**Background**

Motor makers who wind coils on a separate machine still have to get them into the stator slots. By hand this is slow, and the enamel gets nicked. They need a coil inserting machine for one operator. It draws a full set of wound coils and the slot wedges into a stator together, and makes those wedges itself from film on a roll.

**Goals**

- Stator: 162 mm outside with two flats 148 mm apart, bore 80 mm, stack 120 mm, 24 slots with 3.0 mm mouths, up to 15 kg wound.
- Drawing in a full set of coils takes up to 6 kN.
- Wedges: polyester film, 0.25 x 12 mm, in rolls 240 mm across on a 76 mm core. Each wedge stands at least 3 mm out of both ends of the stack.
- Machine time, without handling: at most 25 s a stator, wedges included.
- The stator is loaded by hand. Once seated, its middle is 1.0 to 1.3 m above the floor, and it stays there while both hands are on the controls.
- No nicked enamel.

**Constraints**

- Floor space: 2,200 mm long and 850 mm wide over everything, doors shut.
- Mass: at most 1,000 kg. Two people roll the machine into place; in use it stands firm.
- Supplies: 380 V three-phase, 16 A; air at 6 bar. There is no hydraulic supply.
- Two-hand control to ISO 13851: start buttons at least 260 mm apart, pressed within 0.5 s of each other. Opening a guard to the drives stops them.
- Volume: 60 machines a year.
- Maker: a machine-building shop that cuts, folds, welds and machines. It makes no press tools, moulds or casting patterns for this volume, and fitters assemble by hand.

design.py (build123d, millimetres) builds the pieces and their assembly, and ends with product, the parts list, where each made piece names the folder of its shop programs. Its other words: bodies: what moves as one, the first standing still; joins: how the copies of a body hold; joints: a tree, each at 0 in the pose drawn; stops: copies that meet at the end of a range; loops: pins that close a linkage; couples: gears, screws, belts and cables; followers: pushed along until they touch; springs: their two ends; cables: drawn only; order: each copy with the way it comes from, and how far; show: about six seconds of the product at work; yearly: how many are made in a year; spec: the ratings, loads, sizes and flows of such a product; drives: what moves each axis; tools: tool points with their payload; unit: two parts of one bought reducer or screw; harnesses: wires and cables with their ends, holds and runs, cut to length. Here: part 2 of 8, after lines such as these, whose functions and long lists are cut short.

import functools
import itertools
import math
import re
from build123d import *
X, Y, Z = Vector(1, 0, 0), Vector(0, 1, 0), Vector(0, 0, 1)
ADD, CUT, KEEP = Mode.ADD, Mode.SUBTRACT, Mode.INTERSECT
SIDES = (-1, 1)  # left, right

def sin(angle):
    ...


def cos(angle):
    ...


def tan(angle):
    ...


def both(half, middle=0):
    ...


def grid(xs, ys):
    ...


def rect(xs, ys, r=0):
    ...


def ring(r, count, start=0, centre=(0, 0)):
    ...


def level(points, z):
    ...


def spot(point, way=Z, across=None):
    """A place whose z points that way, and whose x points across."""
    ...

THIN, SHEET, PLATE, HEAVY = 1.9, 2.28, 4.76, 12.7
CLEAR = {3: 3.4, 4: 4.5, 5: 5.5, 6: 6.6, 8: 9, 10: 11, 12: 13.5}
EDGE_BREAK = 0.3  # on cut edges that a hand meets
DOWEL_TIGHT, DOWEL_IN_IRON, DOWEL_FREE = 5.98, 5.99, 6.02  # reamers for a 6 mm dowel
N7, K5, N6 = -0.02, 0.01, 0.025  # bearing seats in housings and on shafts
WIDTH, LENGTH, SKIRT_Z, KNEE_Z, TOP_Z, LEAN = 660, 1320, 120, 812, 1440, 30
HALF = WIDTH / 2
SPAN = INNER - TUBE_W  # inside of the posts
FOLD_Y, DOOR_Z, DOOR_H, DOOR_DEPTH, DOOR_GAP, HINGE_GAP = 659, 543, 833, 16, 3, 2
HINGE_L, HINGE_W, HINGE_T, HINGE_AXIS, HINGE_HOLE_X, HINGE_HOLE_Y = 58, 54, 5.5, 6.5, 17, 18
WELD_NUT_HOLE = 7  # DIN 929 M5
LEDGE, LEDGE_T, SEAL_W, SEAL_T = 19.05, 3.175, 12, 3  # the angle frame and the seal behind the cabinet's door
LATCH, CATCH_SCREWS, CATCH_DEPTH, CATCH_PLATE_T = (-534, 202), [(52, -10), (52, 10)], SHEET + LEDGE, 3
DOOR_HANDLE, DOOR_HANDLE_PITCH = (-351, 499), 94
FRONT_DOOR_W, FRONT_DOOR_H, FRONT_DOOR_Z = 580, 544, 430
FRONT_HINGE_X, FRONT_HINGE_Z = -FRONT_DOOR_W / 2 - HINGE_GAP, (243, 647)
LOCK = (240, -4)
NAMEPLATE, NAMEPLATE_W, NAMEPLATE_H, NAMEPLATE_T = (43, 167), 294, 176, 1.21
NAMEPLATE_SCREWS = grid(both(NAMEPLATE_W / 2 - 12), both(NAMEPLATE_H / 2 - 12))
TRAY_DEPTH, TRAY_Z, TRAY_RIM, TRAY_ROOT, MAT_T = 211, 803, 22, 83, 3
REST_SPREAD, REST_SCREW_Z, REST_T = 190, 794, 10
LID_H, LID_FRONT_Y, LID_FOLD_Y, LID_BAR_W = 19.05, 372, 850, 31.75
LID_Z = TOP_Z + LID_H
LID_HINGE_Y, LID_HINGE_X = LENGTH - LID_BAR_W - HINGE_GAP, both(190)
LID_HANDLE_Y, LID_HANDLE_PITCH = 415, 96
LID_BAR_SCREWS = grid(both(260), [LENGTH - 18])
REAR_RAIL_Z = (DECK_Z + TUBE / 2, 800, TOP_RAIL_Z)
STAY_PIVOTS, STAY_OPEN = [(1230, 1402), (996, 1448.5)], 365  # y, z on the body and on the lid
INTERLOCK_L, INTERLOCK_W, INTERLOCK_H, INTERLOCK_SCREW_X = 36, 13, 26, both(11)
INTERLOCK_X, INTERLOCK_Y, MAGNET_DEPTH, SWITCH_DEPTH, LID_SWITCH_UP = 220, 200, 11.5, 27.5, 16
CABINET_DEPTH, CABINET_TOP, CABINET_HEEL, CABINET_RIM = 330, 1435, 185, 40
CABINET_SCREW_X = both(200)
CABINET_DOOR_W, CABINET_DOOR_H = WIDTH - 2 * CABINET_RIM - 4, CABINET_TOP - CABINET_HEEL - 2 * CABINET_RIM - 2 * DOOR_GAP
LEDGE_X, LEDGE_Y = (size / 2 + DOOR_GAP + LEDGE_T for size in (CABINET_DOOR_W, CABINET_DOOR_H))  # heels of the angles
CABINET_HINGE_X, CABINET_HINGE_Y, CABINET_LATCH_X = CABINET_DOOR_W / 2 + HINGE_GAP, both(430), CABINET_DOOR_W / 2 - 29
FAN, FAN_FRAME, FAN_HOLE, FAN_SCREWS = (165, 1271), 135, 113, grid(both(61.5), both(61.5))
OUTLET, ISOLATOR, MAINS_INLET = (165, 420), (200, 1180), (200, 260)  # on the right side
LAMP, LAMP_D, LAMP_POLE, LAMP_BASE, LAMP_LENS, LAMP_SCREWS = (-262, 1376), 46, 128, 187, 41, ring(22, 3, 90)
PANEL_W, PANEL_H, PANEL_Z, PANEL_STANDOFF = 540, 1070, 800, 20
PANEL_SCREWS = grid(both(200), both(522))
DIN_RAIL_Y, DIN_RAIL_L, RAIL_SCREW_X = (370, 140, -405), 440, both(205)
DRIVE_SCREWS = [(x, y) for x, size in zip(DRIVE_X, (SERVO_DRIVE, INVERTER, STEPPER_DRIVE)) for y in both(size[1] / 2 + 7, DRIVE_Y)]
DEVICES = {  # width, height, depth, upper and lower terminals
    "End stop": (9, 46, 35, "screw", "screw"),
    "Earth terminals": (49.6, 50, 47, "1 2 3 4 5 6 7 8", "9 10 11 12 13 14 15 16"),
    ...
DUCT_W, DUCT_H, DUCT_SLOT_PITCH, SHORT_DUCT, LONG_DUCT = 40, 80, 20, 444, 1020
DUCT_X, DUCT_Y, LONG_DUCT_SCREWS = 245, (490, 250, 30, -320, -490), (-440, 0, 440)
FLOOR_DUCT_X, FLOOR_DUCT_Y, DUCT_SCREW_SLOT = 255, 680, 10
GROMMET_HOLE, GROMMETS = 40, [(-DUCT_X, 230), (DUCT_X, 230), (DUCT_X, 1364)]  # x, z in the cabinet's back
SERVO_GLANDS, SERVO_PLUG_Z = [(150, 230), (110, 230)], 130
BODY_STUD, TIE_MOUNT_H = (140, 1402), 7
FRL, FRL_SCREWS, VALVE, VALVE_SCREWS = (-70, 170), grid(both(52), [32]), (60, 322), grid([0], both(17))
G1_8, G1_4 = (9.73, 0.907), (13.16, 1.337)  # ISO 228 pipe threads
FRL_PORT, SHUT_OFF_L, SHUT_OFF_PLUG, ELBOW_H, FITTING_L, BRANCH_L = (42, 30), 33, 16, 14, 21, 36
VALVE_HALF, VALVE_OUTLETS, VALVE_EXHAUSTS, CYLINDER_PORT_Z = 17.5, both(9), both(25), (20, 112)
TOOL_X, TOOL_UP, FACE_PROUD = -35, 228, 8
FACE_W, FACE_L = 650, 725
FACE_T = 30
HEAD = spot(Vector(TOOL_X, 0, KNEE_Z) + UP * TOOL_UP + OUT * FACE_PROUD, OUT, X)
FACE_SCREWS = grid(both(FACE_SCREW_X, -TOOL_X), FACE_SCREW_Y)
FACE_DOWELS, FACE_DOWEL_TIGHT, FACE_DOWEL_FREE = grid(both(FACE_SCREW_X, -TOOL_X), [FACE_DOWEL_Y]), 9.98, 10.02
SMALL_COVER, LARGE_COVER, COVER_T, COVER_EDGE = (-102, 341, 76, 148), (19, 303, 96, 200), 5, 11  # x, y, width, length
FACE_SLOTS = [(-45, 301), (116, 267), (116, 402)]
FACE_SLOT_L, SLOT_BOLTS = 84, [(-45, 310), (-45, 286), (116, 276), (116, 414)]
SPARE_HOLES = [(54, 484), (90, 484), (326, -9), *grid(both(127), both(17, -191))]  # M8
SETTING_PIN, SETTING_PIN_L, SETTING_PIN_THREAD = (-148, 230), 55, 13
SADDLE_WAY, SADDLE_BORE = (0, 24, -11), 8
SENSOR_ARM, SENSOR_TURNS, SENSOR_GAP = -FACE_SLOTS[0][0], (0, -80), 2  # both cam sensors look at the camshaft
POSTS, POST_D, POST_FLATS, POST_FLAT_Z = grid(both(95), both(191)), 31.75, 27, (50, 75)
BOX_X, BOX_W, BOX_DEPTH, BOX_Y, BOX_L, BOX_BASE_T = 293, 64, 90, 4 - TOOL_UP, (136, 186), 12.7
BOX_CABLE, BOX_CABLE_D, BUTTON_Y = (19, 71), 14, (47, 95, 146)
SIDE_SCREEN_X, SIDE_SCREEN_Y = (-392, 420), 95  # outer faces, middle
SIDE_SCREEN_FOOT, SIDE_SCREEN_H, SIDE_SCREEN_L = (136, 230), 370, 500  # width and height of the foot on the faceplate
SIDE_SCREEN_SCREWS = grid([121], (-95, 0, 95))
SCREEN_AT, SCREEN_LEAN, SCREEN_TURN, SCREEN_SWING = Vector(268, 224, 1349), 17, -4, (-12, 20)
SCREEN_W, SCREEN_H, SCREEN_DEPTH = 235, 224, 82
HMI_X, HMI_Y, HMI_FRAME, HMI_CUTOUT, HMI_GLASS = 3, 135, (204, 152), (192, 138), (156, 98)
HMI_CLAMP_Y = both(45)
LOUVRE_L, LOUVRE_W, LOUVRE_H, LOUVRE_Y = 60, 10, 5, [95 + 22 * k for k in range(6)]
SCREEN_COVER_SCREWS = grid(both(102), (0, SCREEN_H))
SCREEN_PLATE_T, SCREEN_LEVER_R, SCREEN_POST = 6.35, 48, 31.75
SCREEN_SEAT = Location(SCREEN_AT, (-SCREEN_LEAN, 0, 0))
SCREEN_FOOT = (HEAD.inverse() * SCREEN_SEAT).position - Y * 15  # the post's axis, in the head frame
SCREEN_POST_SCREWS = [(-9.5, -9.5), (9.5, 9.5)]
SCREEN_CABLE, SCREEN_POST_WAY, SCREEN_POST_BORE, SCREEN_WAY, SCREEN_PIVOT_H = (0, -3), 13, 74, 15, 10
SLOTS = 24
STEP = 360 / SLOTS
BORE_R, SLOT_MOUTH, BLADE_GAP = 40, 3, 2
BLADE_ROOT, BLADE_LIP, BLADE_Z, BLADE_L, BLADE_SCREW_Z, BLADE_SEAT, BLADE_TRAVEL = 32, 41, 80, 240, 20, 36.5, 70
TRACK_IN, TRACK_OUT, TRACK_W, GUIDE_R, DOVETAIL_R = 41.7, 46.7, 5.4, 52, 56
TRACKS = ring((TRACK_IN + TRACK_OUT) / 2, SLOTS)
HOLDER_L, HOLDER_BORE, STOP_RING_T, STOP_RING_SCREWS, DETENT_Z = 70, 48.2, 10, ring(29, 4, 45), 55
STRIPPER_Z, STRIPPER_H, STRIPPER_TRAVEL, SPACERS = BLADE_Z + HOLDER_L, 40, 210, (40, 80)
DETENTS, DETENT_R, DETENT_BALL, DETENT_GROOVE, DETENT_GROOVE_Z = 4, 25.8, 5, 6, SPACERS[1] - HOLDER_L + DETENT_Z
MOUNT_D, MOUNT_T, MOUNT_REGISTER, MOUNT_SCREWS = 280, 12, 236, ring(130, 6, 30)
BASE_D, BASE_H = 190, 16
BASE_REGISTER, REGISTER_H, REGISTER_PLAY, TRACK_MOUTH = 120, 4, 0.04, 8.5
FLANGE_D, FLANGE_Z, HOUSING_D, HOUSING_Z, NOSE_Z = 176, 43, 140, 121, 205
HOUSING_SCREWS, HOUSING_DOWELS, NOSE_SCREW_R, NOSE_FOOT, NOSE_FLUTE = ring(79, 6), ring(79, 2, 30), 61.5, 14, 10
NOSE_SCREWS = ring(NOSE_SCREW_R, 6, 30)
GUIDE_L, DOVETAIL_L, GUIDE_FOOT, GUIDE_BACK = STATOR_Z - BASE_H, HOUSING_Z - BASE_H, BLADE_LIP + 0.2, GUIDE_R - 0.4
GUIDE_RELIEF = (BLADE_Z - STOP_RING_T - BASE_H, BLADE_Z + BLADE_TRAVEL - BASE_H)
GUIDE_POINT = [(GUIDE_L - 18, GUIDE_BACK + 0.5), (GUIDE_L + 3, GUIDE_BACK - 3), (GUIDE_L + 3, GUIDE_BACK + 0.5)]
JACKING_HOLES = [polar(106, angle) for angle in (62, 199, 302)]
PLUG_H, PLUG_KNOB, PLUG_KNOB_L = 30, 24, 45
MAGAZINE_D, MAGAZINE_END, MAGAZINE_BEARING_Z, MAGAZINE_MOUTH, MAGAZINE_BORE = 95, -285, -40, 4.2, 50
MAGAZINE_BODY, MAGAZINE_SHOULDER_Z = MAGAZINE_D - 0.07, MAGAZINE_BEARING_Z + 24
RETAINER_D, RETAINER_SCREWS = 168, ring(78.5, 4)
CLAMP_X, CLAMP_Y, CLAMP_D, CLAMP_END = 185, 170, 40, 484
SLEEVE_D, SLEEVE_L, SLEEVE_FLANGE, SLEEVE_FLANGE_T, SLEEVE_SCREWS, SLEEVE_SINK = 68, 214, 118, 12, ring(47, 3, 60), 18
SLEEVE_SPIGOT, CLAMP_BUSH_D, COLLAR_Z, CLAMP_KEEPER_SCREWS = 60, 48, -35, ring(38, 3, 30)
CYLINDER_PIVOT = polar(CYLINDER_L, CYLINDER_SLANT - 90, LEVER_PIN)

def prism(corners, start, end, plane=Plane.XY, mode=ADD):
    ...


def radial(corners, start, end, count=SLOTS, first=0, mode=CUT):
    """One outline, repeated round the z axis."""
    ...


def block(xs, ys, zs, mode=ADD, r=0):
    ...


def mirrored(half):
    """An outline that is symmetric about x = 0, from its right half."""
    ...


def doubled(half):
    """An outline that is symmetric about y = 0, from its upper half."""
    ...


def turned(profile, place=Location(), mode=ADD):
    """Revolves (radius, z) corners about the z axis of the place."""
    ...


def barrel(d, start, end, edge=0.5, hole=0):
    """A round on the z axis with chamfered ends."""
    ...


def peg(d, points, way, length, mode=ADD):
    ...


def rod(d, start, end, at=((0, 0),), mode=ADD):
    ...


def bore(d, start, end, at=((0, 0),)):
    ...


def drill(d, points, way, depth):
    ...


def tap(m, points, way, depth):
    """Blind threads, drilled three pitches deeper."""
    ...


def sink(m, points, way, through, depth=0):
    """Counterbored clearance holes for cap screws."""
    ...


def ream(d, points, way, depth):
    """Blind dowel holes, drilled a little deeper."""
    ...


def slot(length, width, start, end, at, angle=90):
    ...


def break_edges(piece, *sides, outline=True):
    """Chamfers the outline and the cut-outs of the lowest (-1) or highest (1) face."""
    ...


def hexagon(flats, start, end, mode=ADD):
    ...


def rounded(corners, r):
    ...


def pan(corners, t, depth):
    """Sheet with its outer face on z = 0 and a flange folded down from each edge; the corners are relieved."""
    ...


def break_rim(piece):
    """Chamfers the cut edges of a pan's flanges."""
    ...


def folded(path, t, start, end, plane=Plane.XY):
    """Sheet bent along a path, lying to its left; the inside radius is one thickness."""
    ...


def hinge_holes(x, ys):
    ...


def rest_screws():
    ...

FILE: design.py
def make_hinge_moving_leaf():
    with BuildPart() as leaf:
        block((-HINGE_W / 2, -6.6), both(HINGE_L / 2), (0, HINGE_T), r=3)
        block((-8, -0.5), both(14), (0, HINGE_T))
        peg(12, [(0, -14, HINGE_AXIS)], Y, 28)
        drill(6.1, [(0, -14, HINGE_AXIS)], Y, 28)
        with Locations(*level(hinge_holes(-HINGE_HOLE_X, [0]), HINGE_T)):
            CounterSinkHole(CLEAR[5] / 2, 5.6, counter_sink_angle=90)
    return leaf.part


def bridge_handle(pitch, foot, height, grip, width, m):
    outer, inner = pitch / 2 + foot / 2, pitch / 2 - foot / 2
    with BuildPart() as handle:
        prism(mirrored([(inner - 2, height - grip, 4), (inner, 0), (outer, 0), (outer, height / 3), (outer - foot / 2, height, 5)]), *both(width / 2), Plane.XZ)
        drill(m, level(grid(both(pitch / 2), [0]), 0), Z, 11)
    return handle.part


def make_door_handle():
    return bridge_handle(DOOR_HANDLE_PITCH, 16, 36, 9, 14, 5)


def make_lid_handle():
    return bridge_handle(LID_HANDLE_PITCH, 24, 43, 8, 22, 5)


def make_latch_housing():
    with BuildPart() as housing:
        turned([(5.05, -18), (11, -18), (11, 0), (14, 0), (13, 4), (5.05, 4)])
    return housing.part


def make_latch_nut():
    with BuildPart() as nut:
        hexagon(27, -SHEET - 5, -SHEET)
        bore(22, -SHEET - 5, -SHEET)
    return nut.part


def make_latch_wing():
    with BuildPart() as wing:
        turned([(0, -CATCH_DEPTH), (5, -CATCH_DEPTH), (5, 4.05), (9, 4.05), (6, 14), (0, 14)])
        prism(mirrored([(6, 12), (17, 20, 3), (17, 32, 5)]), -2.5, 2.5, Plane.XZ)
        block(both(3.5), both(3.5), (-CATCH_DEPTH - 4, -CATCH_DEPTH))
    return wing.part


def make_latch_insert():  # takes a double-bit key
    with BuildPart() as insert:
        turned([(0, -CATCH_DEPTH), (5, -CATCH_DEPTH), (5, 4.05), (9, 4.05), (9, 10), (6.5, 10), (6.5, 5.5), (0, 5.5)])
        block(both(9), both(1.3), (5.5, 10), CUT)
        rod(3, 5.5, 10)
        block(both(3.5), both(3.5), (-CATCH_DEPTH - 4, -CATCH_DEPTH))
    return insert.part


def make_latch_tongue():
    with BuildPart() as tongue:
        block((-10, 42), both(9.5), (-CATCH_DEPTH - 4, -CATCH_DEPTH), r=6)
        for s in SIDES:  # ramps that draw the door in
            prism([(3 * s, -CATCH_DEPTH), (10 * s, -CATCH_DEPTH - 2), (10 * s, -CATCH_DEPTH)], 14, 42, Plane.YZ, CUT)
        block(both(3.5), both(3.5), (-CATCH_DEPTH - 4, -CATCH_DEPTH), CUT)
    return tongue.part


def make_lock_housing():
    with BuildPart() as housing:
        block(both(13), (-44, 52), (0, 9), r=8)
        chamfer(housing.edges().group_by(Axis.Z)[-1], 2)
        block(both(7), (16, 42), (4, 9), CUT, 3)  # finger pull
        rod(22, -18, 0)
        bore(10.1, -18, 9)
    return housing.part


def make_lock_key():
    with BuildPart() as key:
        turned([(0, -CATCH_DEPTH), (5, -CATCH_DEPTH), (5, 9.05), (8, 9.05), (8, 11), (0, 11)])
        block(both(3.5), both(3.5), (-CATCH_DEPTH - 4, -CATCH_DEPTH))
        prism(mirrored([(4, 10), (4, 22), (11, 26, 3), (11, 46, 8)]), -1, 1, Plane.YZ)
        turned(rect((9, 10.5), both(0.8)), spot((0, -13, 42), X))  # ring with the spare key
        prism(rect((-42, -21), (35, 53), 7), -1, 1, Plane.YZ)
    return key.part


def make_door_catch():  # the door's flange stops on its lip, and the latch's tongue turns behind it
    with BuildPart() as piece:
        prism([(21, -CATCH_DEPTH), (66, -CATCH_DEPTH), (66, -PLATE), (34, -PLATE), (34, -DOOR_DEPTH), (21, -DOOR_DEPTH)], -17, 17, Plane.XZ)
        bore(5, -CATCH_DEPTH, 0, CATCH_SCREWS)
    return piece.part


def make_front_catch():
    with BuildPart() as piece:
        block((22, SPAN - LOCK[0]), both(20), (-DOOR_DEPTH - PLATE, -DOOR_DEPTH))
    return piece.part


def make_catch_plate():
    with BuildPart() as plate:
        block((41, 77), both(24), (0, CATCH_PLATE_T), r=3)
        block((62, 77), both(24), (CATCH_PLATE_T, 8), r=3)
        bore(CLEAR[5], 0, CATCH_PLATE_T, CATCH_SCREWS)
    return plate.part


def make_front_door():
    with BuildPart() as door:
        pan(rect(both(FRONT_DOOR_W / 2), both(FRONT_DOOR_H / 2)), SHEET, DOOR_DEPTH)
        bore(WELD_NUT_HOLE, -SHEET, 0, hinge_holes(FRONT_HINGE_X + HINGE_HOLE_X, [z - FRONT_DOOR_Z for z in FRONT_HINGE_Z]))
        bore(4, -SHEET, 0, [(NAMEPLATE[0] + x, NAMEPLATE[1] + y) for x, y in NAMEPLATE_SCREWS])
        bore(22.3, -SHEET, 0, [LOCK])
        drill(4, [(INTERLOCK_X + x, -FRONT_DOOR_H / 2, -MAGNET_DEPTH) for x in INTERLOCK_SCREW_X], Y, SHEET)
    return door.part


def make_interlock_case():  # the switch and its magnet look alike
    with BuildPart() as case:
        block(both(INTERLOCK_L / 2), both(INTERLOCK_W / 2), (0, INTERLOCK_H), r=2)
        bore(CLEAR[4], 0, INTERLOCK_H, grid(INTERLOCK_SCREW_X, [0]))
    return case.part


def make_nameplate():
    with BuildPart() as plate:
        block(both(NAMEPLATE_W / 2), both(NAMEPLATE_H / 2), (0, NAMEPLATE_T), r=2)
        bore(CLEAR[4], 0, NAMEPLATE_T, NAMEPLATE_SCREWS)
        break_edges(plate, 1)
    return plate.part


def lid_hinge_holes(y):
    return [(x, y) for _, x in hinge_holes(0, LID_HINGE_X)]


def make_front_lid():
    with BuildPart() as lid:
        pan(rect(both(HALF), (LID_FRONT_Y - LID_FOLD_Y, -HINGE_GAP)), SHEET, LID_H)
        break_rim(lid)
        bore(WELD_NUT_HOLE, -SHEET, 0, lid_hinge_holes(-HINGE_HOLE_X))
        bore(CLEAR[5], -SHEET, 0, grid(both(LID_HANDLE_PITCH / 2), [LID_HANDLE_Y - LID_FOLD_Y]))
    return lid.part


def make_rear_lid():
    length = LID_HINGE_Y - LID_FOLD_Y
    with BuildPart() as lid:
        pan(rect(both(HALF), (HINGE_GAP, length - HINGE_GAP)), SHEET, LID_H)
        break_rim(lid)
        bore(WELD_NUT_HOLE, -SHEET, 0, lid_hinge_holes(HINGE_HOLE_X) + lid_hinge_holes(length - HINGE_HOLE_X))
    return lid.part


def make_lid_bar():
    with BuildPart() as bar:
        block(both(HALF), (-LID_BAR_W, 0), (-LID_H, 0))
        bore(5, -LID_H, 0, lid_hinge_holes(LID_HINGE_Y + HINGE_HOLE_X - LENGTH))
        sink(6, [(x, y - LENGTH, 0) for x, y in LID_BAR_SCREWS], -Z, LID_H)
    return bar.part


def make_stay_lug():
    with BuildPart() as lug:
        prism(mirrored([(10, -7.5, 4), (25, LID_Z - SHEET - STAY_PIVOTS[1][1])]), -PLATE, 0)
        bore(6, -PLATE, 0)
    return lug.part


def stay_eye():
    peg(15, [(-7.9, 0, 0)], X, 15.8)
    drill(8.1, [(-8, 0, 0)], X, 16)


def make_stay_tube():
    with BuildPart() as case:
        barrel(15, -195, -5, 1.5)
        bore(6.1, -195, -30)
        stay_eye()
    return case.part


def make_stay_rod():
    with BuildPart() as plunger:
        rod(6, 0, 190)
        rod(11, 0, 18)
        stay_eye()
    return plunger.part


def make_tray():
    with BuildPart() as tray:
        folded([(-TRAY_DEPTH, 0), (-TRAY_DEPTH, -TRAY_RIM), (0, -TRAY_RIM), (0, 0)], THIN, *both(HALF - THIN), Plane.YZ)
        chamfer(tray.edges().filter_by(Axis.X).group_by(Axis.Z)[-1], EDGE_BREAK)
        drill(CLEAR[6], [(x, 0, REST_SCREW_Z - TRAY_Z) for x in rest_screws()], -Y, THIN)
    return tray.part


def make_tray_cheek():
    with BuildPart() as cheek:
        prism([(0, 0), (-TRAY_DEPTH, 0, 2), (-TRAY_DEPTH, -TRAY_RIM, 3), (0, -TRAY_ROOT)], 0, THIN)
    return cheek.part


def make_tray_mat():
    with BuildPart() as mat:
        block(both(HALF - 4), (4 - TRAY_DEPTH, -4), (0, MAT_T), r=3)
    return mat.part


def make_faceplate_rest():
    def edge(y):  # height of the faceplate's lower edge
        return KNEE_Z - REST_SCREW_Z - (y - THIN) * tan(LEAN)

    with BuildPart() as rest:
        prism([(0, -7.5), (0, edge(0)), (-8, edge(-8)), (-18, edge(-8)), (-18, 8), (-REST_T, 8), (-REST_T, -7.5)], -28, 28, Plane.YZ)
        drill(CLEAR[6], [(x, 0, 0) for x in both(17)], -Y, REST_T)
    return rest.part


# ======== Cabinet


def make_cabinet_shell():
    back = CABINET_DEPTH
    path = [(back, CABINET_TOP - CABINET_RIM), (back, CABINET_TOP), (0, CABINET_TOP), (0, SKIRT_Z), (back, CABINET_HEEL), (back, CABINET_HEEL + CABINET_RIM)]
    lamp = (LAMP[0], LAMP[1] - LENGTH)
    with BuildPart() as shell:
        folded(path, SHEET, *both(HALF - SHEET), Plane.YZ)
        chamfer(shell.edges().filter_by(Axis.X).filter_by_position(Axis.Z, path[-1][1] - 1, path[0][1] + 1), EDGE_BREAK)  # rims of the doorway
        drill(CLEAR[8], [(x, 0, z) for x, z in grid(CABINET_SCREW_X, REAR_RAIL_Z)], Y, SHEET)
        drill(5, [(x, 0, PANEL_Z + y) for x, y in PANEL_SCREWS], Y, SHEET)
        for d, places in ((GROMMET_HOLE, GROMMETS), (20.5, SERVO_GLANDS), (24, [BODY_STUD])):  # cables, and the body's earth stud
            drill(d, [(x, 0, z) for x, z in places], Y, SHEET)
        bore(4, CABINET_TOP - SHEET, CABINET_TOP, [(lamp[0] + x, lamp[1] + y) for x, y in LAMP_SCREWS])
        bore(12, CABINET_TOP - SHEET, CABINET_TOP, [lamp])
    return shell.part


def cabinet_side(vent):
    prism(rounded([(0, SKIRT_Z), (CABINET_DEPTH, CABINET_HEEL), (CABINET_DEPTH, CABINET_TOP), (0, CABINET_TOP)], 2 * SHEET), 0, SHEET)
    block(both(FAN_HOLE / 2, vent[0]), both(FAN_HOLE / 2, vent[1]), (0, SHEET), CUT, 6)
    bore(4, 0, SHEET, [(vent[0] + x, vent[1] + y) for x, y in FAN_SCREWS])


def make_cabinet_left_side():
    with BuildPart() as side:
        cabinet_side(FAN)
        break_edges(side, *SIDES)
    return side.part


def make_cabinet_right_side():
    with BuildPart() as side:
        cabinet_side(OUTLET)
        bore(22.3, 0, SHEET, [ISOLATOR])
        bore(20.5, 0, SHEET, [MAINS_INLET])
        break_edges(side, *SIDES)
    return side.part


def jamb():
    block((DOOR_GAP, HALF - SHEET - CABINET_DOOR_W / 2), both(CABINET_DOOR_H / 2 + DOOR_GAP), (-SHEET, 0))


def make_hinge_jamb():
    with BuildPart() as strip:
        jamb()
        bore(WELD_NUT_HOLE, -SHEET, 0, hinge_holes(HINGE_GAP + HINGE_HOLE_X, CABINET_HINGE_Y))
        break_edges(strip, 1)
    return strip.part


def make_latch_jamb():
    with BuildPart() as strip:
        jamb()
        break_edges(strip, 1)
    return strip.part


def make_cabinet_door():
    with BuildPart() as door:
        pan(rect(both(CABINET_DOOR_W / 2), both(CABINET_DOOR_H / 2)), SHEET, DOOR_DEPTH)
        bore(WELD_NUT_HOLE, -SHEET, 0, hinge_holes(CABINET_HINGE_X - HINGE_HOLE_X, CABINET_HINGE_Y))
        bore(22.3, -SHEET, 0, [(-CABINET_LATCH_X, 0)])
    return door.part


def ledge(half):
    with BuildPart() as angle:
        prism([(0, 0), (LEDGE, 0), (LEDGE, LEDGE_T), (LEDGE_T, LEDGE_T), (LEDGE_T, LEDGE), (0, LEDGE)], -half, half)
        for s in SIDES:  # mitres
            split(bisect_by=Plane((0, 0, s * half), z_dir=(-1, 0, -s)))
    return angle.part


def make_upright_ledge():
    return ledge(LEDGE_Y)


def make_cross_ledge():
    return ledge(LEDGE_X)


def make_door_seal():  # stuck on the ledges; the edges of the door's flanges sink into it
    seat = LEDGE_T - CATCH_DEPTH
    with BuildPart() as seal:
        for margin, mode in ((LEDGE_T, ADD), (LEDGE_T + SEAL_W, CUT)):
            block(both(LEDGE_X - margin), both(LEDGE_Y - margin), (seat, seat + SEAL_T), mode)
    return seal.part


def vent_grille(depth):
    block(both(FAN_FRAME / 2), both(FAN_FRAME / 2), (0, 8), r=5)
    block(both(FAN_HOLE / 2 - 0.5), both(FAN_HOLE / 2 - 0.5), (-depth, 0), r=6)
    bore(104, -depth, 3)
    slot(104, 6, 3, 8, grid([0], range(-45, 46, 10)), 0)
    bore(CLEAR[4], 0, 8, FAN_SCREWS)


def make_filter_fan():
    with BuildPart() as fan:
        vent_grille(45)
        rod(44, -45, -10)
        radial(rect((20, 54), both(3)), -45, -41, 4, 45, ADD)
    return fan.part


def make_outlet_filter():
    with BuildPart() as outlet:
        vent_grille(12)
    return outlet.part


def cable_gland(m, cable):
    with BuildPart() as gland:
        turned([(0, -9), (m / 2, -9), (m / 2, 8), (m / 2 + 1.5, 8), (m / 2 + 1.5, m + 7, 4), (0, m + 7)])
        hexagon(m + 4, 0, 5)
        hexagon(m + 4, 8, 15)
        bore(cable, -9, m + 7)
    return gland.part


def make_gland_nut():
    with BuildPart() as nut:
        hexagon(26, -6, 0)
        bore(20, -6, 0)
    return nut.part


def make_grommet():
    r = GROMMET_HOLE / 2
    with BuildPart() as grommet:
        turned(doubled([(r - 4, SHEET / 2 + 3, 1.5), (r + 4, SHEET / 2 + 3, 2), (r + 4, SHEET / 2), (r, SHEET / 2)]))
    return grommet.part


def make_tie_mount():
    with BuildPart() as mount:
        block(both(14), both(14), (0, 2.5), r=2)
        block(both(5), both(6), (2.5, TIE_MOUNT_H))
        block(both(5), both(3), (2.5, 5), CUT)
    return mount.part


def make_earth_stud():  # its collar is left bare
    with BuildPart() as stud:
        rod(12, 0, 6)
        rod(5, 0, 18)
    return stud.part


def make_isolator_contacts():
    with BuildPart() as contacts:
        block(both(22), both(24), (-57, -13), r=3)
        bore(22, -20, -13)
        bore(6, -57, -54, grid((-13, 0, 13), both(16)))
    return contacts.part


def make_lamp_stand():
    r = LAMP_D / 2
    with BuildPart() as stand:
        turned([(6, 0), (29, 0), (29, 4), (12, 4), (11, 20), (8, 20), (8, LAMP_POLE - 12), (r, LAMP_POLE + 2, 4), (r, LAMP_BASE), (6, LAMP_BASE)])
        bore(CLEAR[4], 0, 4, LAMP_SCREWS)
    return stand.part


def make_lamp_lens():
    with BuildPart() as lens:
        barrel(LAMP_D, 0, LAMP_LENS, 1)
        bore(LAMP_D - 5, 0, LAMP_LENS - 3)
    return lens.part


def make_device_panel():
    with BuildPart() as panel:
        pan(rect(both(PANEL_W / 2), both(PANEL_H / 2)), SHEET, DOOR_DEPTH)
        bore(CLEAR[5], -SHEET, 0, PANEL_SCREWS)
        bore(4, -SHEET, 0, grid(RAIL_SCREW_X, DIN_RAIL_Y + DUCT_Y) + grid(both(DUCT_X), LONG_DUCT_SCREWS) + DRIVE_SCREWS)
    return panel.part


def standoff(length):
    with BuildPart() as pillar:
        hexagon(8, 0, length)
        rod(5, -7, 0)
        bore(5, length - 10, length)
    return pillar.part


def make_din_rail():  # EN 60715, 35 x 7.5
    with BuildPart() as rail:
        prism(mirrored([(13.5, 0), (13.5, 6.5), (17.5, 6.5), (17.5, 7.5), (12.5, 7.5), (12.5, 1)]), *both(DIN_RAIL_L / 2), Plane.YZ)
        bore(CLEAR[4], 0, 1, grid(RAIL_SCREW_X, [0]))
    return rail.part


def wire_duct(length, screws, openings=()):
    """Slotted; its fingers are broken out where other ducts meet it."""
    half = DUCT_W / 2
    with BuildPart() as duct:
        prism(mirrored([(half, 0), (half, DUCT_H - 2), (half + 0.5, DUCT_H - 2), (half, DUCT_H), (half - 1.5, DUCT_H), (half - 1.5, 2)]), *both(length / 2), Plane.YZ)
        with Locations((0, 0, DUCT_H / 2 + 8)):
            with GridLocations(DUCT_SLOT_PITCH, 0, 2 * ((length - 20) // (2 * DUCT_SLOT_PITCH)) + 1, 1):
                Box(11, 2 * DUCT_W, DUCT_H, mode=CUT)
        for x in openings:
            block(both(half, x), both(DUCT_W), (4, DUCT_H), CUT)
        slot(DUCT_SCREW_SLOT, CLEAR[4], 0, 2, grid(screws, [0]), angle=0)
    return duct.part


def duct_cover(length):
    half = DUCT_W / 2
    with BuildPart() as cover:
        prism(mirrored([(half + 0.55, 0), (half + 0.55, -2.05), (half + 0.05, -2.05), (half + 0.55, -4.5), (half + 1.8, -4.5), (half + 1.8, 1.2)]), *both(length / 2), Plane.YZ)
    return cover.part


def terminals(name, side):
    """Where the wires enter a device from below (-1) or above (1), by the terminal's mark."""
    width, height, depth, *rows = DEVICES[name]
    marks = rows[side < 0].split()
    return {mark: Vector(width * ((k + 0.5) / len(marks) - 0.5), side * height / 2, min(0.7 * depth, 55) - 10) for k, mark in enumerate(marks)}


def wire_entries(name):
    with Locations(*[entry for side in SIDES for entry in terminals(name, side).values()]):
        Box(3.8, 12, 5, mode=CUT)


def rail_device(name):
    """A stepped case that clips on a 35 mm rail, with a row of spring terminals above and below."""
    width, height, depth, *_ = DEVICES[name]
    shoulder = min(0.7 * depth, 55)
    with BuildPart() as case:
        prism(mirrored([(height / 2, 3.5), (height / 2, shoulder), (height / 2 - 14, shoulder), (height / 2 - 14, depth)]), *both(width / 2), Plane.YZ)
        prism(mirrored([(15, 0), (15, 6.45), (17.55, 6.45), (17.55, 7.5)]), *both(width / 2), Plane.YZ, CUT)
        with Locations(*[(entry.X, entry.Y - 7 * side, shoulder) for side in SIDES for entry in terminals(name, side).values()]):
            Box(3.6, 3, 6, mode=CUT)
        wire_entries(name)
    return case.part


def panel_drive(name):
    """A book-shaped drive with a heat sink, two fixing lugs, a display and terminals."""
    width, height, depth, *_ = DEVICES[name]
    with BuildPart() as case:
        block(both(width / 2), both(height / 2), (0, depth - 8), r=2)
        block(both(width / 2), both(height / 2 + 13), (0, 3), r=2)
        with Locations((0, 0, 20)), GridLocations(8, 0, int(width / 8) - 1, 1):
            Box(5, height, 28, mode=CUT)
        block(both(width / 2 - 6), (height / 2 - 34, height / 2 - 8), (depth - 8, depth - 6))
        block((4 - width / 2, 16 - width / 2), (8 - height / 2, height / 2 - 42), (depth - 8, depth))
        bore(CLEAR[4], 0, 3, grid([0], both(height / 2 + 7)))
        wire_entries(name)
    return case.part


# ======== Air


def make_air_service_unit():
    end, height = FRL_PORT
    with BuildPart() as unit:
        block(both(60), (-20, 42), (0, 2), r=4)
        block(both(end), both(20), (2, 50), r=3)
        peg(36, [(x, -20, height) for x in both(21)], -Y, 75)  # filter and oil bowls
        peg(30, [(-21, 20, height)], Y, 50)  # regulator knob
        peg(16, [(21, 20, height)], Y, 22)
        rod(40, 50, 70, [(-21, 0)])  # gauge
        for s in SIDES:
            drill(G1_4[0], [(end * s, 0, height)], X * -s, 13)
        drill(8, [(-end, 0, height)], X, 2 * end)
        bore(CLEAR[5], 0, 2, FRL_SCREWS)
    return unit.part


def make_clamp_valve():
    with BuildPart() as valve:
        block(both(VALVE_HALF), both(33), (0, 22), r=2)
        block(both(14), (33, 84), (0, 22), r=2)  # coil
        block(both(13), (50, 78), (22, 52), r=3)  # plug
        drill(G1_8[0], [(VALVE_HALF, y, 11) for y in (0, *VALVE_EXHAUSTS)], -X, 8)
        drill(G1_8[0], [(-VALVE_HALF, y, 11) for y in VALVE_OUTLETS], X, 8)
        prism([(10, -3), (10, 3), (-10, VALVE_OUTLETS[0] + 3), (-10, VALVE_OUTLETS[0] - 3)], 8, 14, mode=CUT)  # at rest it shuts the clamps
        bore(CLEAR[4], 0, 22, VALVE_SCREWS)
    return valve.part


def port_stud(thread):
    """What screws into a port; its hexagon seats on z = 0."""
    rod(thread[0], -6, 0)
    hexagon(round(thread[0] + 3.5), 0, 5)


def straight_fitting(thread, hose=6):
    with BuildPart() as fitting:
        port_stud(thread)
        barrel(hose + 6, 4, FITTING_L, 1)
        bore(hose - 1.5, -6, FITTING_L)
    return fitting.part


def elbow_fitting(thread, throttle=False):
    with BuildPart() as fitting:
        port_stud(thread)
        barrel(13, 4, ELBOW_H + 8, 1)
        peg(12, [(0, 0, ELBOW_H)], X, FITTING_L)
        if throttle:
            hexagon(8, ELBOW_H + 8, ELBOW_H + 11)
            turned([(0, ELBOW_H + 11), (2, ELBOW_H + 11), (2, ELBOW_H + 15), (4.5, ELBOW_H + 15), (4.5, ELBOW_H + 20), (0, ELBOW_H + 20)])
        bore(4.5, -6, ELBOW_H + 3)
        drill(4.4, [(0, 0, ELBOW_H)], X, FITTING_L)
    return fitting.part


def make_branch_fitting():
    with BuildPart() as fitting:
        port_stud(G1_8)
        rod(11, 5, 12)
        block(both(13), both(6), (12, BRANCH_L - 3), r=5.5)
        rod(11, BRANCH_L - 3, BRANCH_L, ring(7, 2))
        bore(4.5, -6, 15)
        block(both(9.5), both(2.5), (14, 19), CUT, 2)
        bore(4.5, 18, BRANCH_L, ring(7, 2))
    return fitting.part


def make_silencer():
    with BuildPart() as silencer:
        port_stud(G1_8)
        turned([(0, 5), (5.5, 5), (4, 22, 1.5), (0, 22)])
        bore(5, -6, 18)
    return silencer.part


def make_shut_off_body():
    with BuildPart() as body:
        rod(G1_4[0], -9, 0)
        hexagon(20, 0, SHUT_OFF_L)
        bore(7, -9, SHUT_OFF_L)
        bore(G1_4[0], SHUT_OFF_L - 9, SHUT_OFF_L)
        drill(12, [(0, 10, SHUT_OFF_PLUG)], -Y, 16)
    return body.part


def make_shut_off_handle():
    with BuildPart() as handle:
        rod(12, -16, 1)  # the plug
        drill(7, [(-6, 0, -10)], X, 12)
        barrel(14, 0.1, 8)
        block(both(14), both(2.5), (8, 17), r=2)
    return handle.part


def make_reed_switch():
    with BuildPart() as switch:
        rod(30, -6, 6)  # its clip snaps over the barrel
        block(both(4.5), (13, 23), both(14), r=1)
        bore(27, -14, 14)
        block(both(13), (-15, 0), both(6), CUT)
    return switch.part


# ======== Faceplate and controls


def cover_screws(x, y, _width, length):
    return grid([x], both(length / 2 - COVER_EDGE, y))


def cover_window(x, y, width, length):
    return rect(both(width / 2 - 14, x), both(length / 2 - 22, y), 10)


def box_origin(s):
    return s * BOX_X - TOOL_X, BOX_Y


def box_base_screws(s):
    return [(-s * BOX_CABLE[0], y) for y in (24, BOX_L[s > 0] - 24)]


def make_faceplate():
    back = -FACE_T
    with BuildPart() as plate:
        block(both(FACE_W / 2, -TOOL_X), (-TOOL_UP, FACE_L - TOOL_UP), (back, 0))
        chamfer(plate.edges(), EDGE_BREAK)
        bore(MOUNT_REGISTER, back, 0)  # H7
        bore(MOUNT_D + 1, -MOUNT_T, 0)
        bore(8, back, 0, MOUNT_SCREWS + SPARE_HOLES)
        sink(12, level(FACE_SCREWS + POSTS[::2], 0), -Z, FACE_T)
        tap(12, level(POSTS[1::2], back), Z, 19)  # upper posts
        bore(FACE_DOWEL_FREE, back, 0, FACE_DOWELS)
        bore(CLEAR[6], back, 0, [SETTING_PIN])
        tap(8, [(edge - s * x, SIDE_SCREEN_Y + y, 0) for s, edge in zip(SIDES, SIDE_SCREEN_X) for x, y in SIDE_SCREEN_SCREWS], -Z, 14)
        slot(FACE_SLOT_L, CLEAR[8], back, 0, FACE_SLOTS)
        for cover in (SMALL_COVER, LARGE_COVER):
            prism(cover_window(*cover), back, 0, mode=CUT)
            tap(5, level(cover_screws(*cover), 0), -Z, 10)
        for s in SIDES:
            x, y = s * CLAMP_X, CLAMP_Y
            bore(SLEEVE_SPIGOT, back, 0, [(x, y)])
            tap(8, [(x + dx, y + dy, 0) for dx, dy in SLEEVE_SCREWS], -Z, 18)
            tap(6, [(x + dx, y + dy, back) for dx, dy in CLAMP_KEEPER_SCREWS], Z, 15)
            tap(12, [(s * CYLINDER_PIVOT[0], CYLINDER_PIVOT[1], back)], Z, 19)
            x, y = box_origin(s)
            tap(6, [(x + dx, y + dy, 0) for dx, dy in box_base_screws(s)], -Z, 13)
            bore(16, back, 0, [(x - s * BOX_CABLE[0], y + BOX_CABLE[1])])  # M16 x 1.5 for a gland
        bore(CLEAR[6], back, 0, [(SCREEN_FOOT.X + x, SCREEN_FOOT.Y + y) for x, y in SCREEN_POST_SCREWS])
        bore(SCREEN_POST_WAY, back, 0, [(SCREEN_FOOT.X, SCREEN_FOOT.Y + SCREEN_CABLE[1])])
    return plate.part


def inspection_cover(_x, _y, width, length):
    with BuildPart() as cover:
        block(both(width / 2), both(length / 2), (0, COVER_T), r=8)
        bore(CLEAR[5], 0, COVER_T, cover_screws(0, 0, width, length))
    return cover.part


def make_small_cover():
    return inspection_cover(*SMALL_COVER)


def make_large_cover():
    return inspection_cover(*LARGE_COVER)


def make_setting_pin():
    with BuildPart() as pin:
        barrel(12, 0, SETTING_PIN_L, 1)
        tap(6, [(0, 0, 0)], Z, SETTING_PIN_THREAD)  # screwed on from behind
    return pin.part


def make_sensor_block():  # slides in a slot of the faceplate
    with BuildPart() as piece:
        prism([(-10, -20), (SENSOR_ARM + 11, -20), (SENSOR_ARM + 11, -14), (8, -14), (8, 20), (-10, 20)], -28, 0)
        bore(8, -28, 0, grid([0], both(12)))
        drill(12.5, [(SENSOR_ARM, -20, -17)], Y, 6)  # bracket for an M12 sensor
    return piece.part


def make_cable_saddle():  # a cam sensor's cable is tied to it
    with BuildPart() as saddle:
        block(both(10), (-12, 36), (-20, 0))
        bore(8, -20, 0)
        drill(SADDLE_BORE, [Vector(SADDLE_WAY) - X * 10], X, 20)
    return saddle.part


def make_proximity_sensor():
    with BuildPart() as sensor:
        rod(12, -50, 0)
        rod(10, -60, -50)
    return sensor.part


def make_sensor_nut():
    with BuildPart() as nut:
        hexagon(17, 0, 4)
        bore(12, 0, 4)
    return nut.part


def button_box(length, buttons):
    with BuildPart() as box:
        folded([(length, 0), (length, BOX_DEPTH), (0, BOX_DEPTH), (0, 0)], THIN, *both(BOX_W / 2 - THIN), Plane.YZ)
        bore(22.3, BOX_DEPTH - THIN, BOX_DEPTH, grid([0], BUTTON_Y[:buttons]))  # IEC 60947 22 mm devices
        drill(CLEAR[4], [(0, 0, BOX_BASE_T / 2)], Y, length)
    return box.part


def box_cheek(length):
    with BuildPart() as cheek:
        prism([(0, 0), (length, 0), (length, BOX_DEPTH, 2 * THIN), (0, BOX_DEPTH, 2 * THIN)], 0, THIN)
    return cheek.part


def box_base(s):
    ends = (THIN, BOX_L[s > 0] - THIN)
    with BuildPart() as base:
        block(both(BOX_W / 2 - THIN - 0.5), ends, (0, BOX_BASE_T), r=4)
        sink(6, level(box_base_screws(s), BOX_BASE_T), -Z, BOX_BASE_T)
        bore(BOX_CABLE_D, 0, BOX_BASE_T, [(-s * BOX_CABLE[0], BOX_CABLE[1])])
        for y, way in zip(ends, (Y, -Y)):
            tap(4, [(0, y, BOX_BASE_T / 2)], way, 9)
    return base.part


def make_left_button_box():
    return button_box(BOX_L[0], 2)


def make_right_button_box():
    return button_box(BOX_L[1], 3)


def make_left_box_cheek():
    return box_cheek(BOX_L[0])


def make_right_box_cheek():
    return box_cheek(BOX_L[1])


def make_left_box_base():
    return box_base(-1)


def make_right_box_base():
    return box_base(1)


def make_side_screen():  # keeps bystanders off the tool and its arms
    width, foot = SIDE_SCREEN_FOOT
    half = SIDE_SCREEN_H / 2
    with BuildPart() as screen:
        folded([(0, SIDE_SCREEN_L), (0, 0), (width, 0)], PLATE, *both(half), Plane.XZ)
        prism(mirrored([(foot / 2, 0), (foot / 2, 3 * PLATE), (half, 3 * PLATE), (half, SIDE_SCREEN_L, 20)]), 0, width, Plane.YZ, KEEP)
        bore(CLEAR[8], 0, PLATE, SIDE_SCREEN_SCREWS)
    return screen.part


def make_switch_body():
    with BuildPart() as body:
        turned([(0, -20), (11, -20), (11, 0), (14.75, 0), (14.75, 9), (13.5, 11), (8.05, 11), (8.05, -8), (0, -8)])
    return body.part


def make_switch_nut():
    with BuildPart() as nut:
        barrel(29, -6, 0, hole=22)
    return nut.part


def screen_shell():
    """Origin in the middle of its underside, y up, the screen toward +z."""
    with BuildPart() as tray:
        pan(rect(both(SCREEN_W / 2), (0, SCREEN_H)), THIN, SCREEN_DEPTH)
    with BuildPart() as shell:
        with Locations((0, 0, SCREEN_DEPTH / 2)):
            add(tray.part)
        block(both(HMI_CUTOUT[0] / 2, HMI_X), both(HMI_CUTOUT[1] / 2, HMI_Y), (0, SCREEN_DEPTH), CUT)
        drill(20.3, [(0, 0, 0)], Y, THIN)
        drill(CLEAR[6], [(SCREEN_LEVER_R, 0, 0)], Y, THIN)
        drill(CLEAR[4], [(x, y - THIN, 10 - SCREEN_DEPTH / 2) for x, y in SCREEN_COVER_SCREWS], Y, 2 * THIN)
    return shell.part


def make_switch_contacts():
    with BuildPart() as contacts:
        block(both(20), both(15), (-47, -13), r=2)
        bore(22, -20, -13)
        bore(6, -47, -44, grid(both(13), both(8)))
    return contacts.part


def make_stop_head():
    with BuildPart() as head:
        turned([(0, -3), (8, -3), (8, 16), (14, 16), (20, 20), (20, 31, 4), (0, 33)])
    return head.part


def make_start_head():
    with BuildPart() as head:
        turned([(0, -3), (8, -3), (8, 16), (15, 16), (15, 24, 3), (0, 27)])
    return head.part


def make_reset_head():
    with BuildPart() as head:
        turned([(0, -3), (8, -3), (8, 16), (12, 16), (12, 20, 1.5), (0, 20)])
    return head.part


def switch_knob(d, height):
    with BuildPart() as knob:
        turned([(0, -3), (8, -3), (8, 11.05), (d / 2, 11.05), (d / 2, 15), (0, 15)])
        block(both(d / 7), both(d / 2 - 1), (15, height), r=2)
    return knob.part


def make_screen_box():
    t, half, shell = THIN, SCREEN_W / 2, screen_shell()
    with BuildPart() as hood:  # one louvre, open downward
        prism([(0, -LOUVRE_W / 2), (LOUVRE_H, -LOUVRE_W / 2), (0, LOUVRE_W / 2), (-t, LOUVRE_W / 2), (-t, -LOUVRE_W / 2)], *both(LOUVRE_L / 2))
        prism(mirrored([(LOUVRE_L / 2, -t), (LOUVRE_L / 2, 0), (LOUVRE_L / 2 - LOUVRE_H, LOUVRE_H)]), *both(LOUVRE_W), Plane.ZX, KEEP)
    with BuildPart() as box:
        add(shell)
        for x, mode in ((half, ADD), (half - t, CUT)):
            with Locations(*[Location((s * x, y, 0), (0, 90 - 90 * s, 0)) for s in SIDES for y in LOUVRE_Y]):
                add(hood.part, mode=mode)
    return box.part


def make_screen_cover():
    back, low, high = -SCREEN_DEPTH / 2, THIN, SCREEN_H - THIN
    with BuildPart() as cover:
        folded([(low, back + 17), (low, back), (high, back), (high, back + 17)], THIN, *both(SCREEN_W / 2 - THIN - 0.3), Plane.YZ)
        drill(4, [(x, 0, back + 10) for x, _ in SCREEN_COVER_SCREWS[::2]], Y, SCREEN_H)
    return cover.part


def make_screen_floor():  # stiffens the box over the swivel
    with BuildPart() as floor:
        block((-30, 70), both(20), (0, SCREEN_PLATE_T), r=3)
        bore(20.3, 0, SCREEN_PLATE_T)
        bore(6, 0, SCREEN_PLATE_T, [(SCREEN_LEVER_R, 0)])
    return floor.part


def make_screen_plate():
    with BuildPart() as plate:
        block((-40, 85), both(30), (-SCREEN_PLATE_T, 0), r=8)
        bore(20, -SCREEN_PLATE_T, 0)
        with BuildSketch():
            SlotArc(Edge.make_circle(SCREEN_LEVER_R, start_angle=SCREEN_SWING[0], end_angle=SCREEN_SWING[1]), CLEAR[6])
        extrude(amount=SCREEN_PLATE_T, both=True, mode=CUT)
    return plate.part


def make_screen_pivot():
    with BuildPart() as pivot:
        barrel(20.04, -SCREEN_PLATE_T, SCREEN_PIVOT_H, hole=SCREEN_WAY)
    return pivot.part


def make_cable_bush():  # lines the pivot
    with BuildPart() as bush:
        rod(SCREEN_WAY + 0.1, -SCREEN_PLATE_T, SCREEN_PIVOT_H)
        barrel(18, SCREEN_PIVOT_H, SCREEN_PIVOT_H + 1.5)
        bore(13, -SCREEN_PLATE_T, SCREEN_PIVOT_H + 1.5)
    return bush.part


def screen_post_seat():
    return Pos(-SCREEN_FOOT.X, -SCREEN_FOOT.Y) * HEAD.inverse() * SCREEN_SEAT * Pos(0, 0, -SCREEN_PLATE_T)


def make_screen_post():
    seat = screen_post_seat()
    with BuildPart() as post:
        block(both(SCREEN_POST / 2), both(SCREEN_POST / 2), (0, 88))
        split(bisect_by=Plane(seat), keep=Keep.BOTTOM)
        bore(SCREEN_POST_WAY, 0, SCREEN_POST_BORE, [SCREEN_CABLE])
        drill(SCREEN_WAY, [seat.position], -seat.z_axis.direction, SCREEN_WAY)
        tap(6, level(SCREEN_POST_SCREWS, 0), Z, 13)
    return post.part


def make_screen_lever():
    with BuildPart() as lever:
        barrel(14, -16, 0, 1)
        rod(6, 0, 16)
        prism([(0, -5), (8, -5), (44, -33, 2), (39, -39, 2), (5, -14), (0, -14)], -4, 4, Plane.XZ)
    return lever.part


def make_touch_panel():
    with BuildPart() as panel:
        block(both(HMI_FRAME[0] / 2), both(HMI_FRAME[1] / 2), (0, 6), r=4)
        chamfer(panel.edges().group_by(Axis.Z)[-1], 1.5)
        block(both(HMI_CUTOUT[0] / 2 - 0.5), both(HMI_CUTOUT[1] / 2 - 0.5), (-34, 0), r=3)
        for x, y in grid(both(HMI_CUTOUT[0] / 2 - 0.5), HMI_CLAMP_Y):
            block(both(3, x), both(4, y), (-20, -14), CUT)
        block(both(HMI_GLASS[0] / 2 + 12), both(HMI_GLASS[1] / 2 + 13), (5.4, 6), CUT, 3)
        block(both(HMI_GLASS[0] / 2), both(HMI_GLASS[1] / 2), (3, 6), CUT)
    return panel.part


def make_touch_clamp():  # hooks into the panel's case; its screw bears on the box from inside
    with BuildPart() as clamp:
        block((0, 10), both(6), (-22, -12))
        block((-3, 0), both(4), (-20, -14))
        bore(4, -22, -12, [(6, 0)])
    return clamp.part


def make_touch_glass():
    with BuildPart() as glass:
        block(both(HMI_GLASS[0] / 2), both(HMI_GLASS[1] / 2), (3, 4.5))
    return glass.part


# ======== Tool


def flank(r, gap):
    """A point on a tooth that lies along x: at r along the next slot's middle, beside a gap of that width."""
    return r * cos(STEP / 2) + gap / 2 * sin(STEP / 2), r * sin(STEP / 2) - gap / 2 * cos(STEP / 2)


def finned(start, end, root, tip, fin):
    """A core with a flat for each blade and a fin in each gap."""
    corner = flank((root - fin / 2 * sin(STEP / 2)) / cos(STEP / 2), fin)
    rod(2 * tip, start, end)
    radial(doubled([corner, flank(tip + 1, fin)]), start, end, first=STEP / 2)


def dovetail(play=0):
    return [(GUIDE_BACK, 2.4 + play, 0.15), (DOVETAIL_R + play, 3.6 + play, 0.3)]

def make_mounting_plate():
    rim, register, boss, seat, floor = MOUNT_D / 2, MOUNT_REGISTER / 2 - 0.02, RETAINER_D / 2, (145 + N7) / 2, MAGAZINE_SHOULDER_Z  # seat for a 6019
    with BuildPart() as plate:
        outside = [(rim - 1, 0), (rim, -1), (rim, -MOUNT_T), (register, -MOUNT_T), (register, 1 - FACE_T), (register - 1, -FACE_T), (boss, -FACE_T), (boss, MAGAZINE_BEARING_Z)]
        inside = [(seat, MAGAZINE_BEARING_Z), (seat, floor), (66, floor), (66, floor + 2), (51.5, floor + 2), (51.5, -REGISTER_H - 0.5)]
        turned([(BASE_REGISTER / 2, 0), *outside, *inside, (BASE_REGISTER / 2, -REGISTER_H - 0.5)])
        sink(8, level(MOUNT_SCREWS, 0), -Z, MOUNT_T, 8)
        tap(6, level(HOUSING_SCREWS, 0), -Z, 12)
        tap(4, level(RETAINER_SCREWS, MAGAZINE_BEARING_Z), Z, 10)
        bore(8, -FACE_T, 0, JACKING_HOLES)
    return plate.part


def make_bearing_retainer():
    with BuildPart() as retainer:
        rod(RETAINER_D, -SHEET, 0)
        bore(135, -SHEET, 0)
        bore(CLEAR[4], -SHEET, 0, RETAINER_SCREWS)
    return retainer.part


def make_tool_base():
    with BuildPart() as base:
        barrel(BASE_D, 0, BASE_H, 1)
        barrel(BASE_REGISTER - REGISTER_PLAY, -REGISTER_H, 1)
        bore(60, -REGISTER_H, BASE_H)
        radial(rect((TRACK_IN, TRACK_OUT), both(TRACK_W / 2), 0.3), -REGISTER_H, BASE_H)  # wedge tracks
        for point in level(TRACKS, -REGISTER_H):  # lead-ins for wedges and pushers
            turned([(0, 0), (TRACK_MOUTH / 2, 0), (0, TRACK_MOUTH / 2)], Pos(point), CUT)
        bore(CLEAR[6], 0, BASE_H, HOUSING_SCREWS)
        bore(DOWEL_TIGHT, 0, BASE_H, HOUSING_DOWELS)
    return base.part


def make_tool_housing():
    flange, top = FLANGE_Z - BASE_H, HOUSING_Z - BASE_H
    with BuildPart() as housing:
        barrel(FLANGE_D, 0, flange, 2)
        barrel(HOUSING_D, 0, top, 1.5)
        bore(2 * GUIDE_R + 0.1, 0, top)
        radial(doubled(dovetail(0.02)), 0, top, first=STEP / 2)
        sink(6, level(HOUSING_SCREWS, flange), -Z, flange)
        ream(DOWEL_FREE, level(HOUSING_DOWELS, 0), Z, 16)
        tap(5, level(NOSE_SCREWS, top), -Z, 13)
    return housing.part


def make_tool_nose():
    length = NOSE_Z - HOUSING_Z
    with BuildPart() as flute:  # over each screw
        with BuildSketch(Plane.XY.offset(NOSE_FOOT)):
            SlotCenterToCenter(2 * NOSE_FLUTE, NOSE_FLUTE)
        extrude(amount=length)
        fillet(flute.edges().group_by(Axis.Z)[0], 0.6)
    with BuildPart() as nose:
        turned([(GUIDE_R + 0.05, 0), (67.5, 0), (67.5, NOSE_FOOT - 2), (62, length, 4), (GUIDE_R + 0.05, length)])
        with PolarLocations(NOSE_SCREW_R + NOSE_FLUTE, 6, 30):
            add(flute.part, mode=CUT)
        radial(doubled([(60, 1.6, 0.5), (70, 1.6)]), 0, length, 6)  # for the coil leads
        bore(CLEAR[5], 0, NOSE_FOOT, NOSE_SCREWS)
    return nose.part


def make_wedge_guide():
    section = [(BORE_R, 3.2), (GUIDE_FOOT, 3.2, 0.15), flank(GUIDE_FOOT + 0.1, 3.2), flank(TRACK_IN, 3.2), (*flank(TRACK_IN, TRACK_W), 0.2), (*flank(TRACK_OUT, TRACK_W), 0.2), flank(TRACK_OUT, 3.2)]
    with BuildPart() as guide:
        prism(doubled([*section, flank(GUIDE_R - 0.1, 3.2), *dovetail()]), 0, GUIDE_L)
        block((GUIDE_BACK, 60), both(6), (DOVETAIL_L, GUIDE_L), CUT)  # the nose bears on the dovetail's end
        prism(GUIDE_POINT, -6, 6, Plane.ZX, CUT)
        block((BORE_R - 1, GUIDE_FOOT), both(6), GUIDE_RELIEF, CUT)  # its shoulders stop the blades
    return guide.part


def make_blade():
    lip, floor = SLOT_MOUTH - 0.2, BORE_R - 0.25
    root = flank((BLADE_ROOT - BLADE_GAP / 2 * sin(STEP / 2)) / cos(STEP / 2), BLADE_GAP)
    groove = flank((floor - lip / 2 * sin(STEP / 2)) / cos(STEP / 2), lip)
    with BuildPart() as blade:
        prism(doubled([(*root, 0.6), flank(BLADE_LIP, BLADE_GAP), flank(BLADE_LIP, lip), (*groove, 0.15)]), 0, BLADE_L)
        prism([(BLADE_ROOT - 1, BLADE_L - 12), (BLADE_ROOT + 6, BLADE_L), (BLADE_ROOT - 1, BLADE_L)], -6, 6, Plane.XZ, CUT)  # entry face
        prism(mirrored([(6, 0), (6, BLADE_L - 14), (2.2, BLADE_L, 1.5)]), 0, GUIDE_R, Plane.YZ, KEEP)  # the wire finds the gaps by this point
        sink(3, [(floor, 0, BLADE_SCREW_Z)], -X, 9, floor - BLADE_SEAT)
    return blade.part


def make_blade_holder():
    with BuildPart() as holder:
        finned(0, HOLDER_L, BLADE_ROOT, 37, BLADE_GAP - 0.04)
        bore(HOLDER_BORE, 0, HOLDER_L)
        for d, z, count in ((3, BLADE_SCREW_Z, SLOTS), (6, DETENT_Z, DETENTS)):
            with Locations((0, 0, z)), PolarLocations(BLADE_ROOT - 5, count, STEP / 2):
                Cylinder(d / 2, 10, rotation=(0, 90, 0), mode=CUT)
        tap(4, level(STOP_RING_SCREWS, 0), Z, 10)
    return holder.part


def make_stop_ring():
    with BuildPart() as stop:
        barrel(2 * BLADE_LIP, 0, STOP_RING_T, 0.2, HOLDER_BORE)
        sink(4, level(STOP_RING_SCREWS, 0), Z, STOP_RING_T)
    return stop.part


def make_stripper():
    with BuildPart() as stripper:
        finned(0, STRIPPER_H, BLADE_ROOT - 0.05, BLADE_LIP - 0.2, BLADE_GAP - 0.1)
        turned([(0, 0), (45, 0), (45, STRIPPER_H - 12), (20, STRIPPER_H, 30), (0, STRIPPER_H)], mode=KEEP)
        bore(16, 0, 11)
        sink(10, [(0, 0, STRIPPER_H)], -Z, STRIPPER_H)
    return stripper.part


def make_alignment_plug():  # keeps the blade tips evenly spaced while a stator is slid over them
    tip = BORE_R - 0.5
    with BuildPart() as plug:
        finned(0, PLUG_H, BLADE_ROOT - 0.05, tip, BLADE_GAP - 0.1)
        turned([(0, 0), (BLADE_ROOT - 3, 0), (BORE_R + 1, 12), (BORE_R + 1, PLUG_H - 8), (BLADE_ROOT + 1, PLUG_H), (0, PLUG_H)], mode=KEEP)
        barrel(PLUG_KNOB, PLUG_H - 4, PLUG_H + PLUG_KNOB_L, 2)
    return plug.part
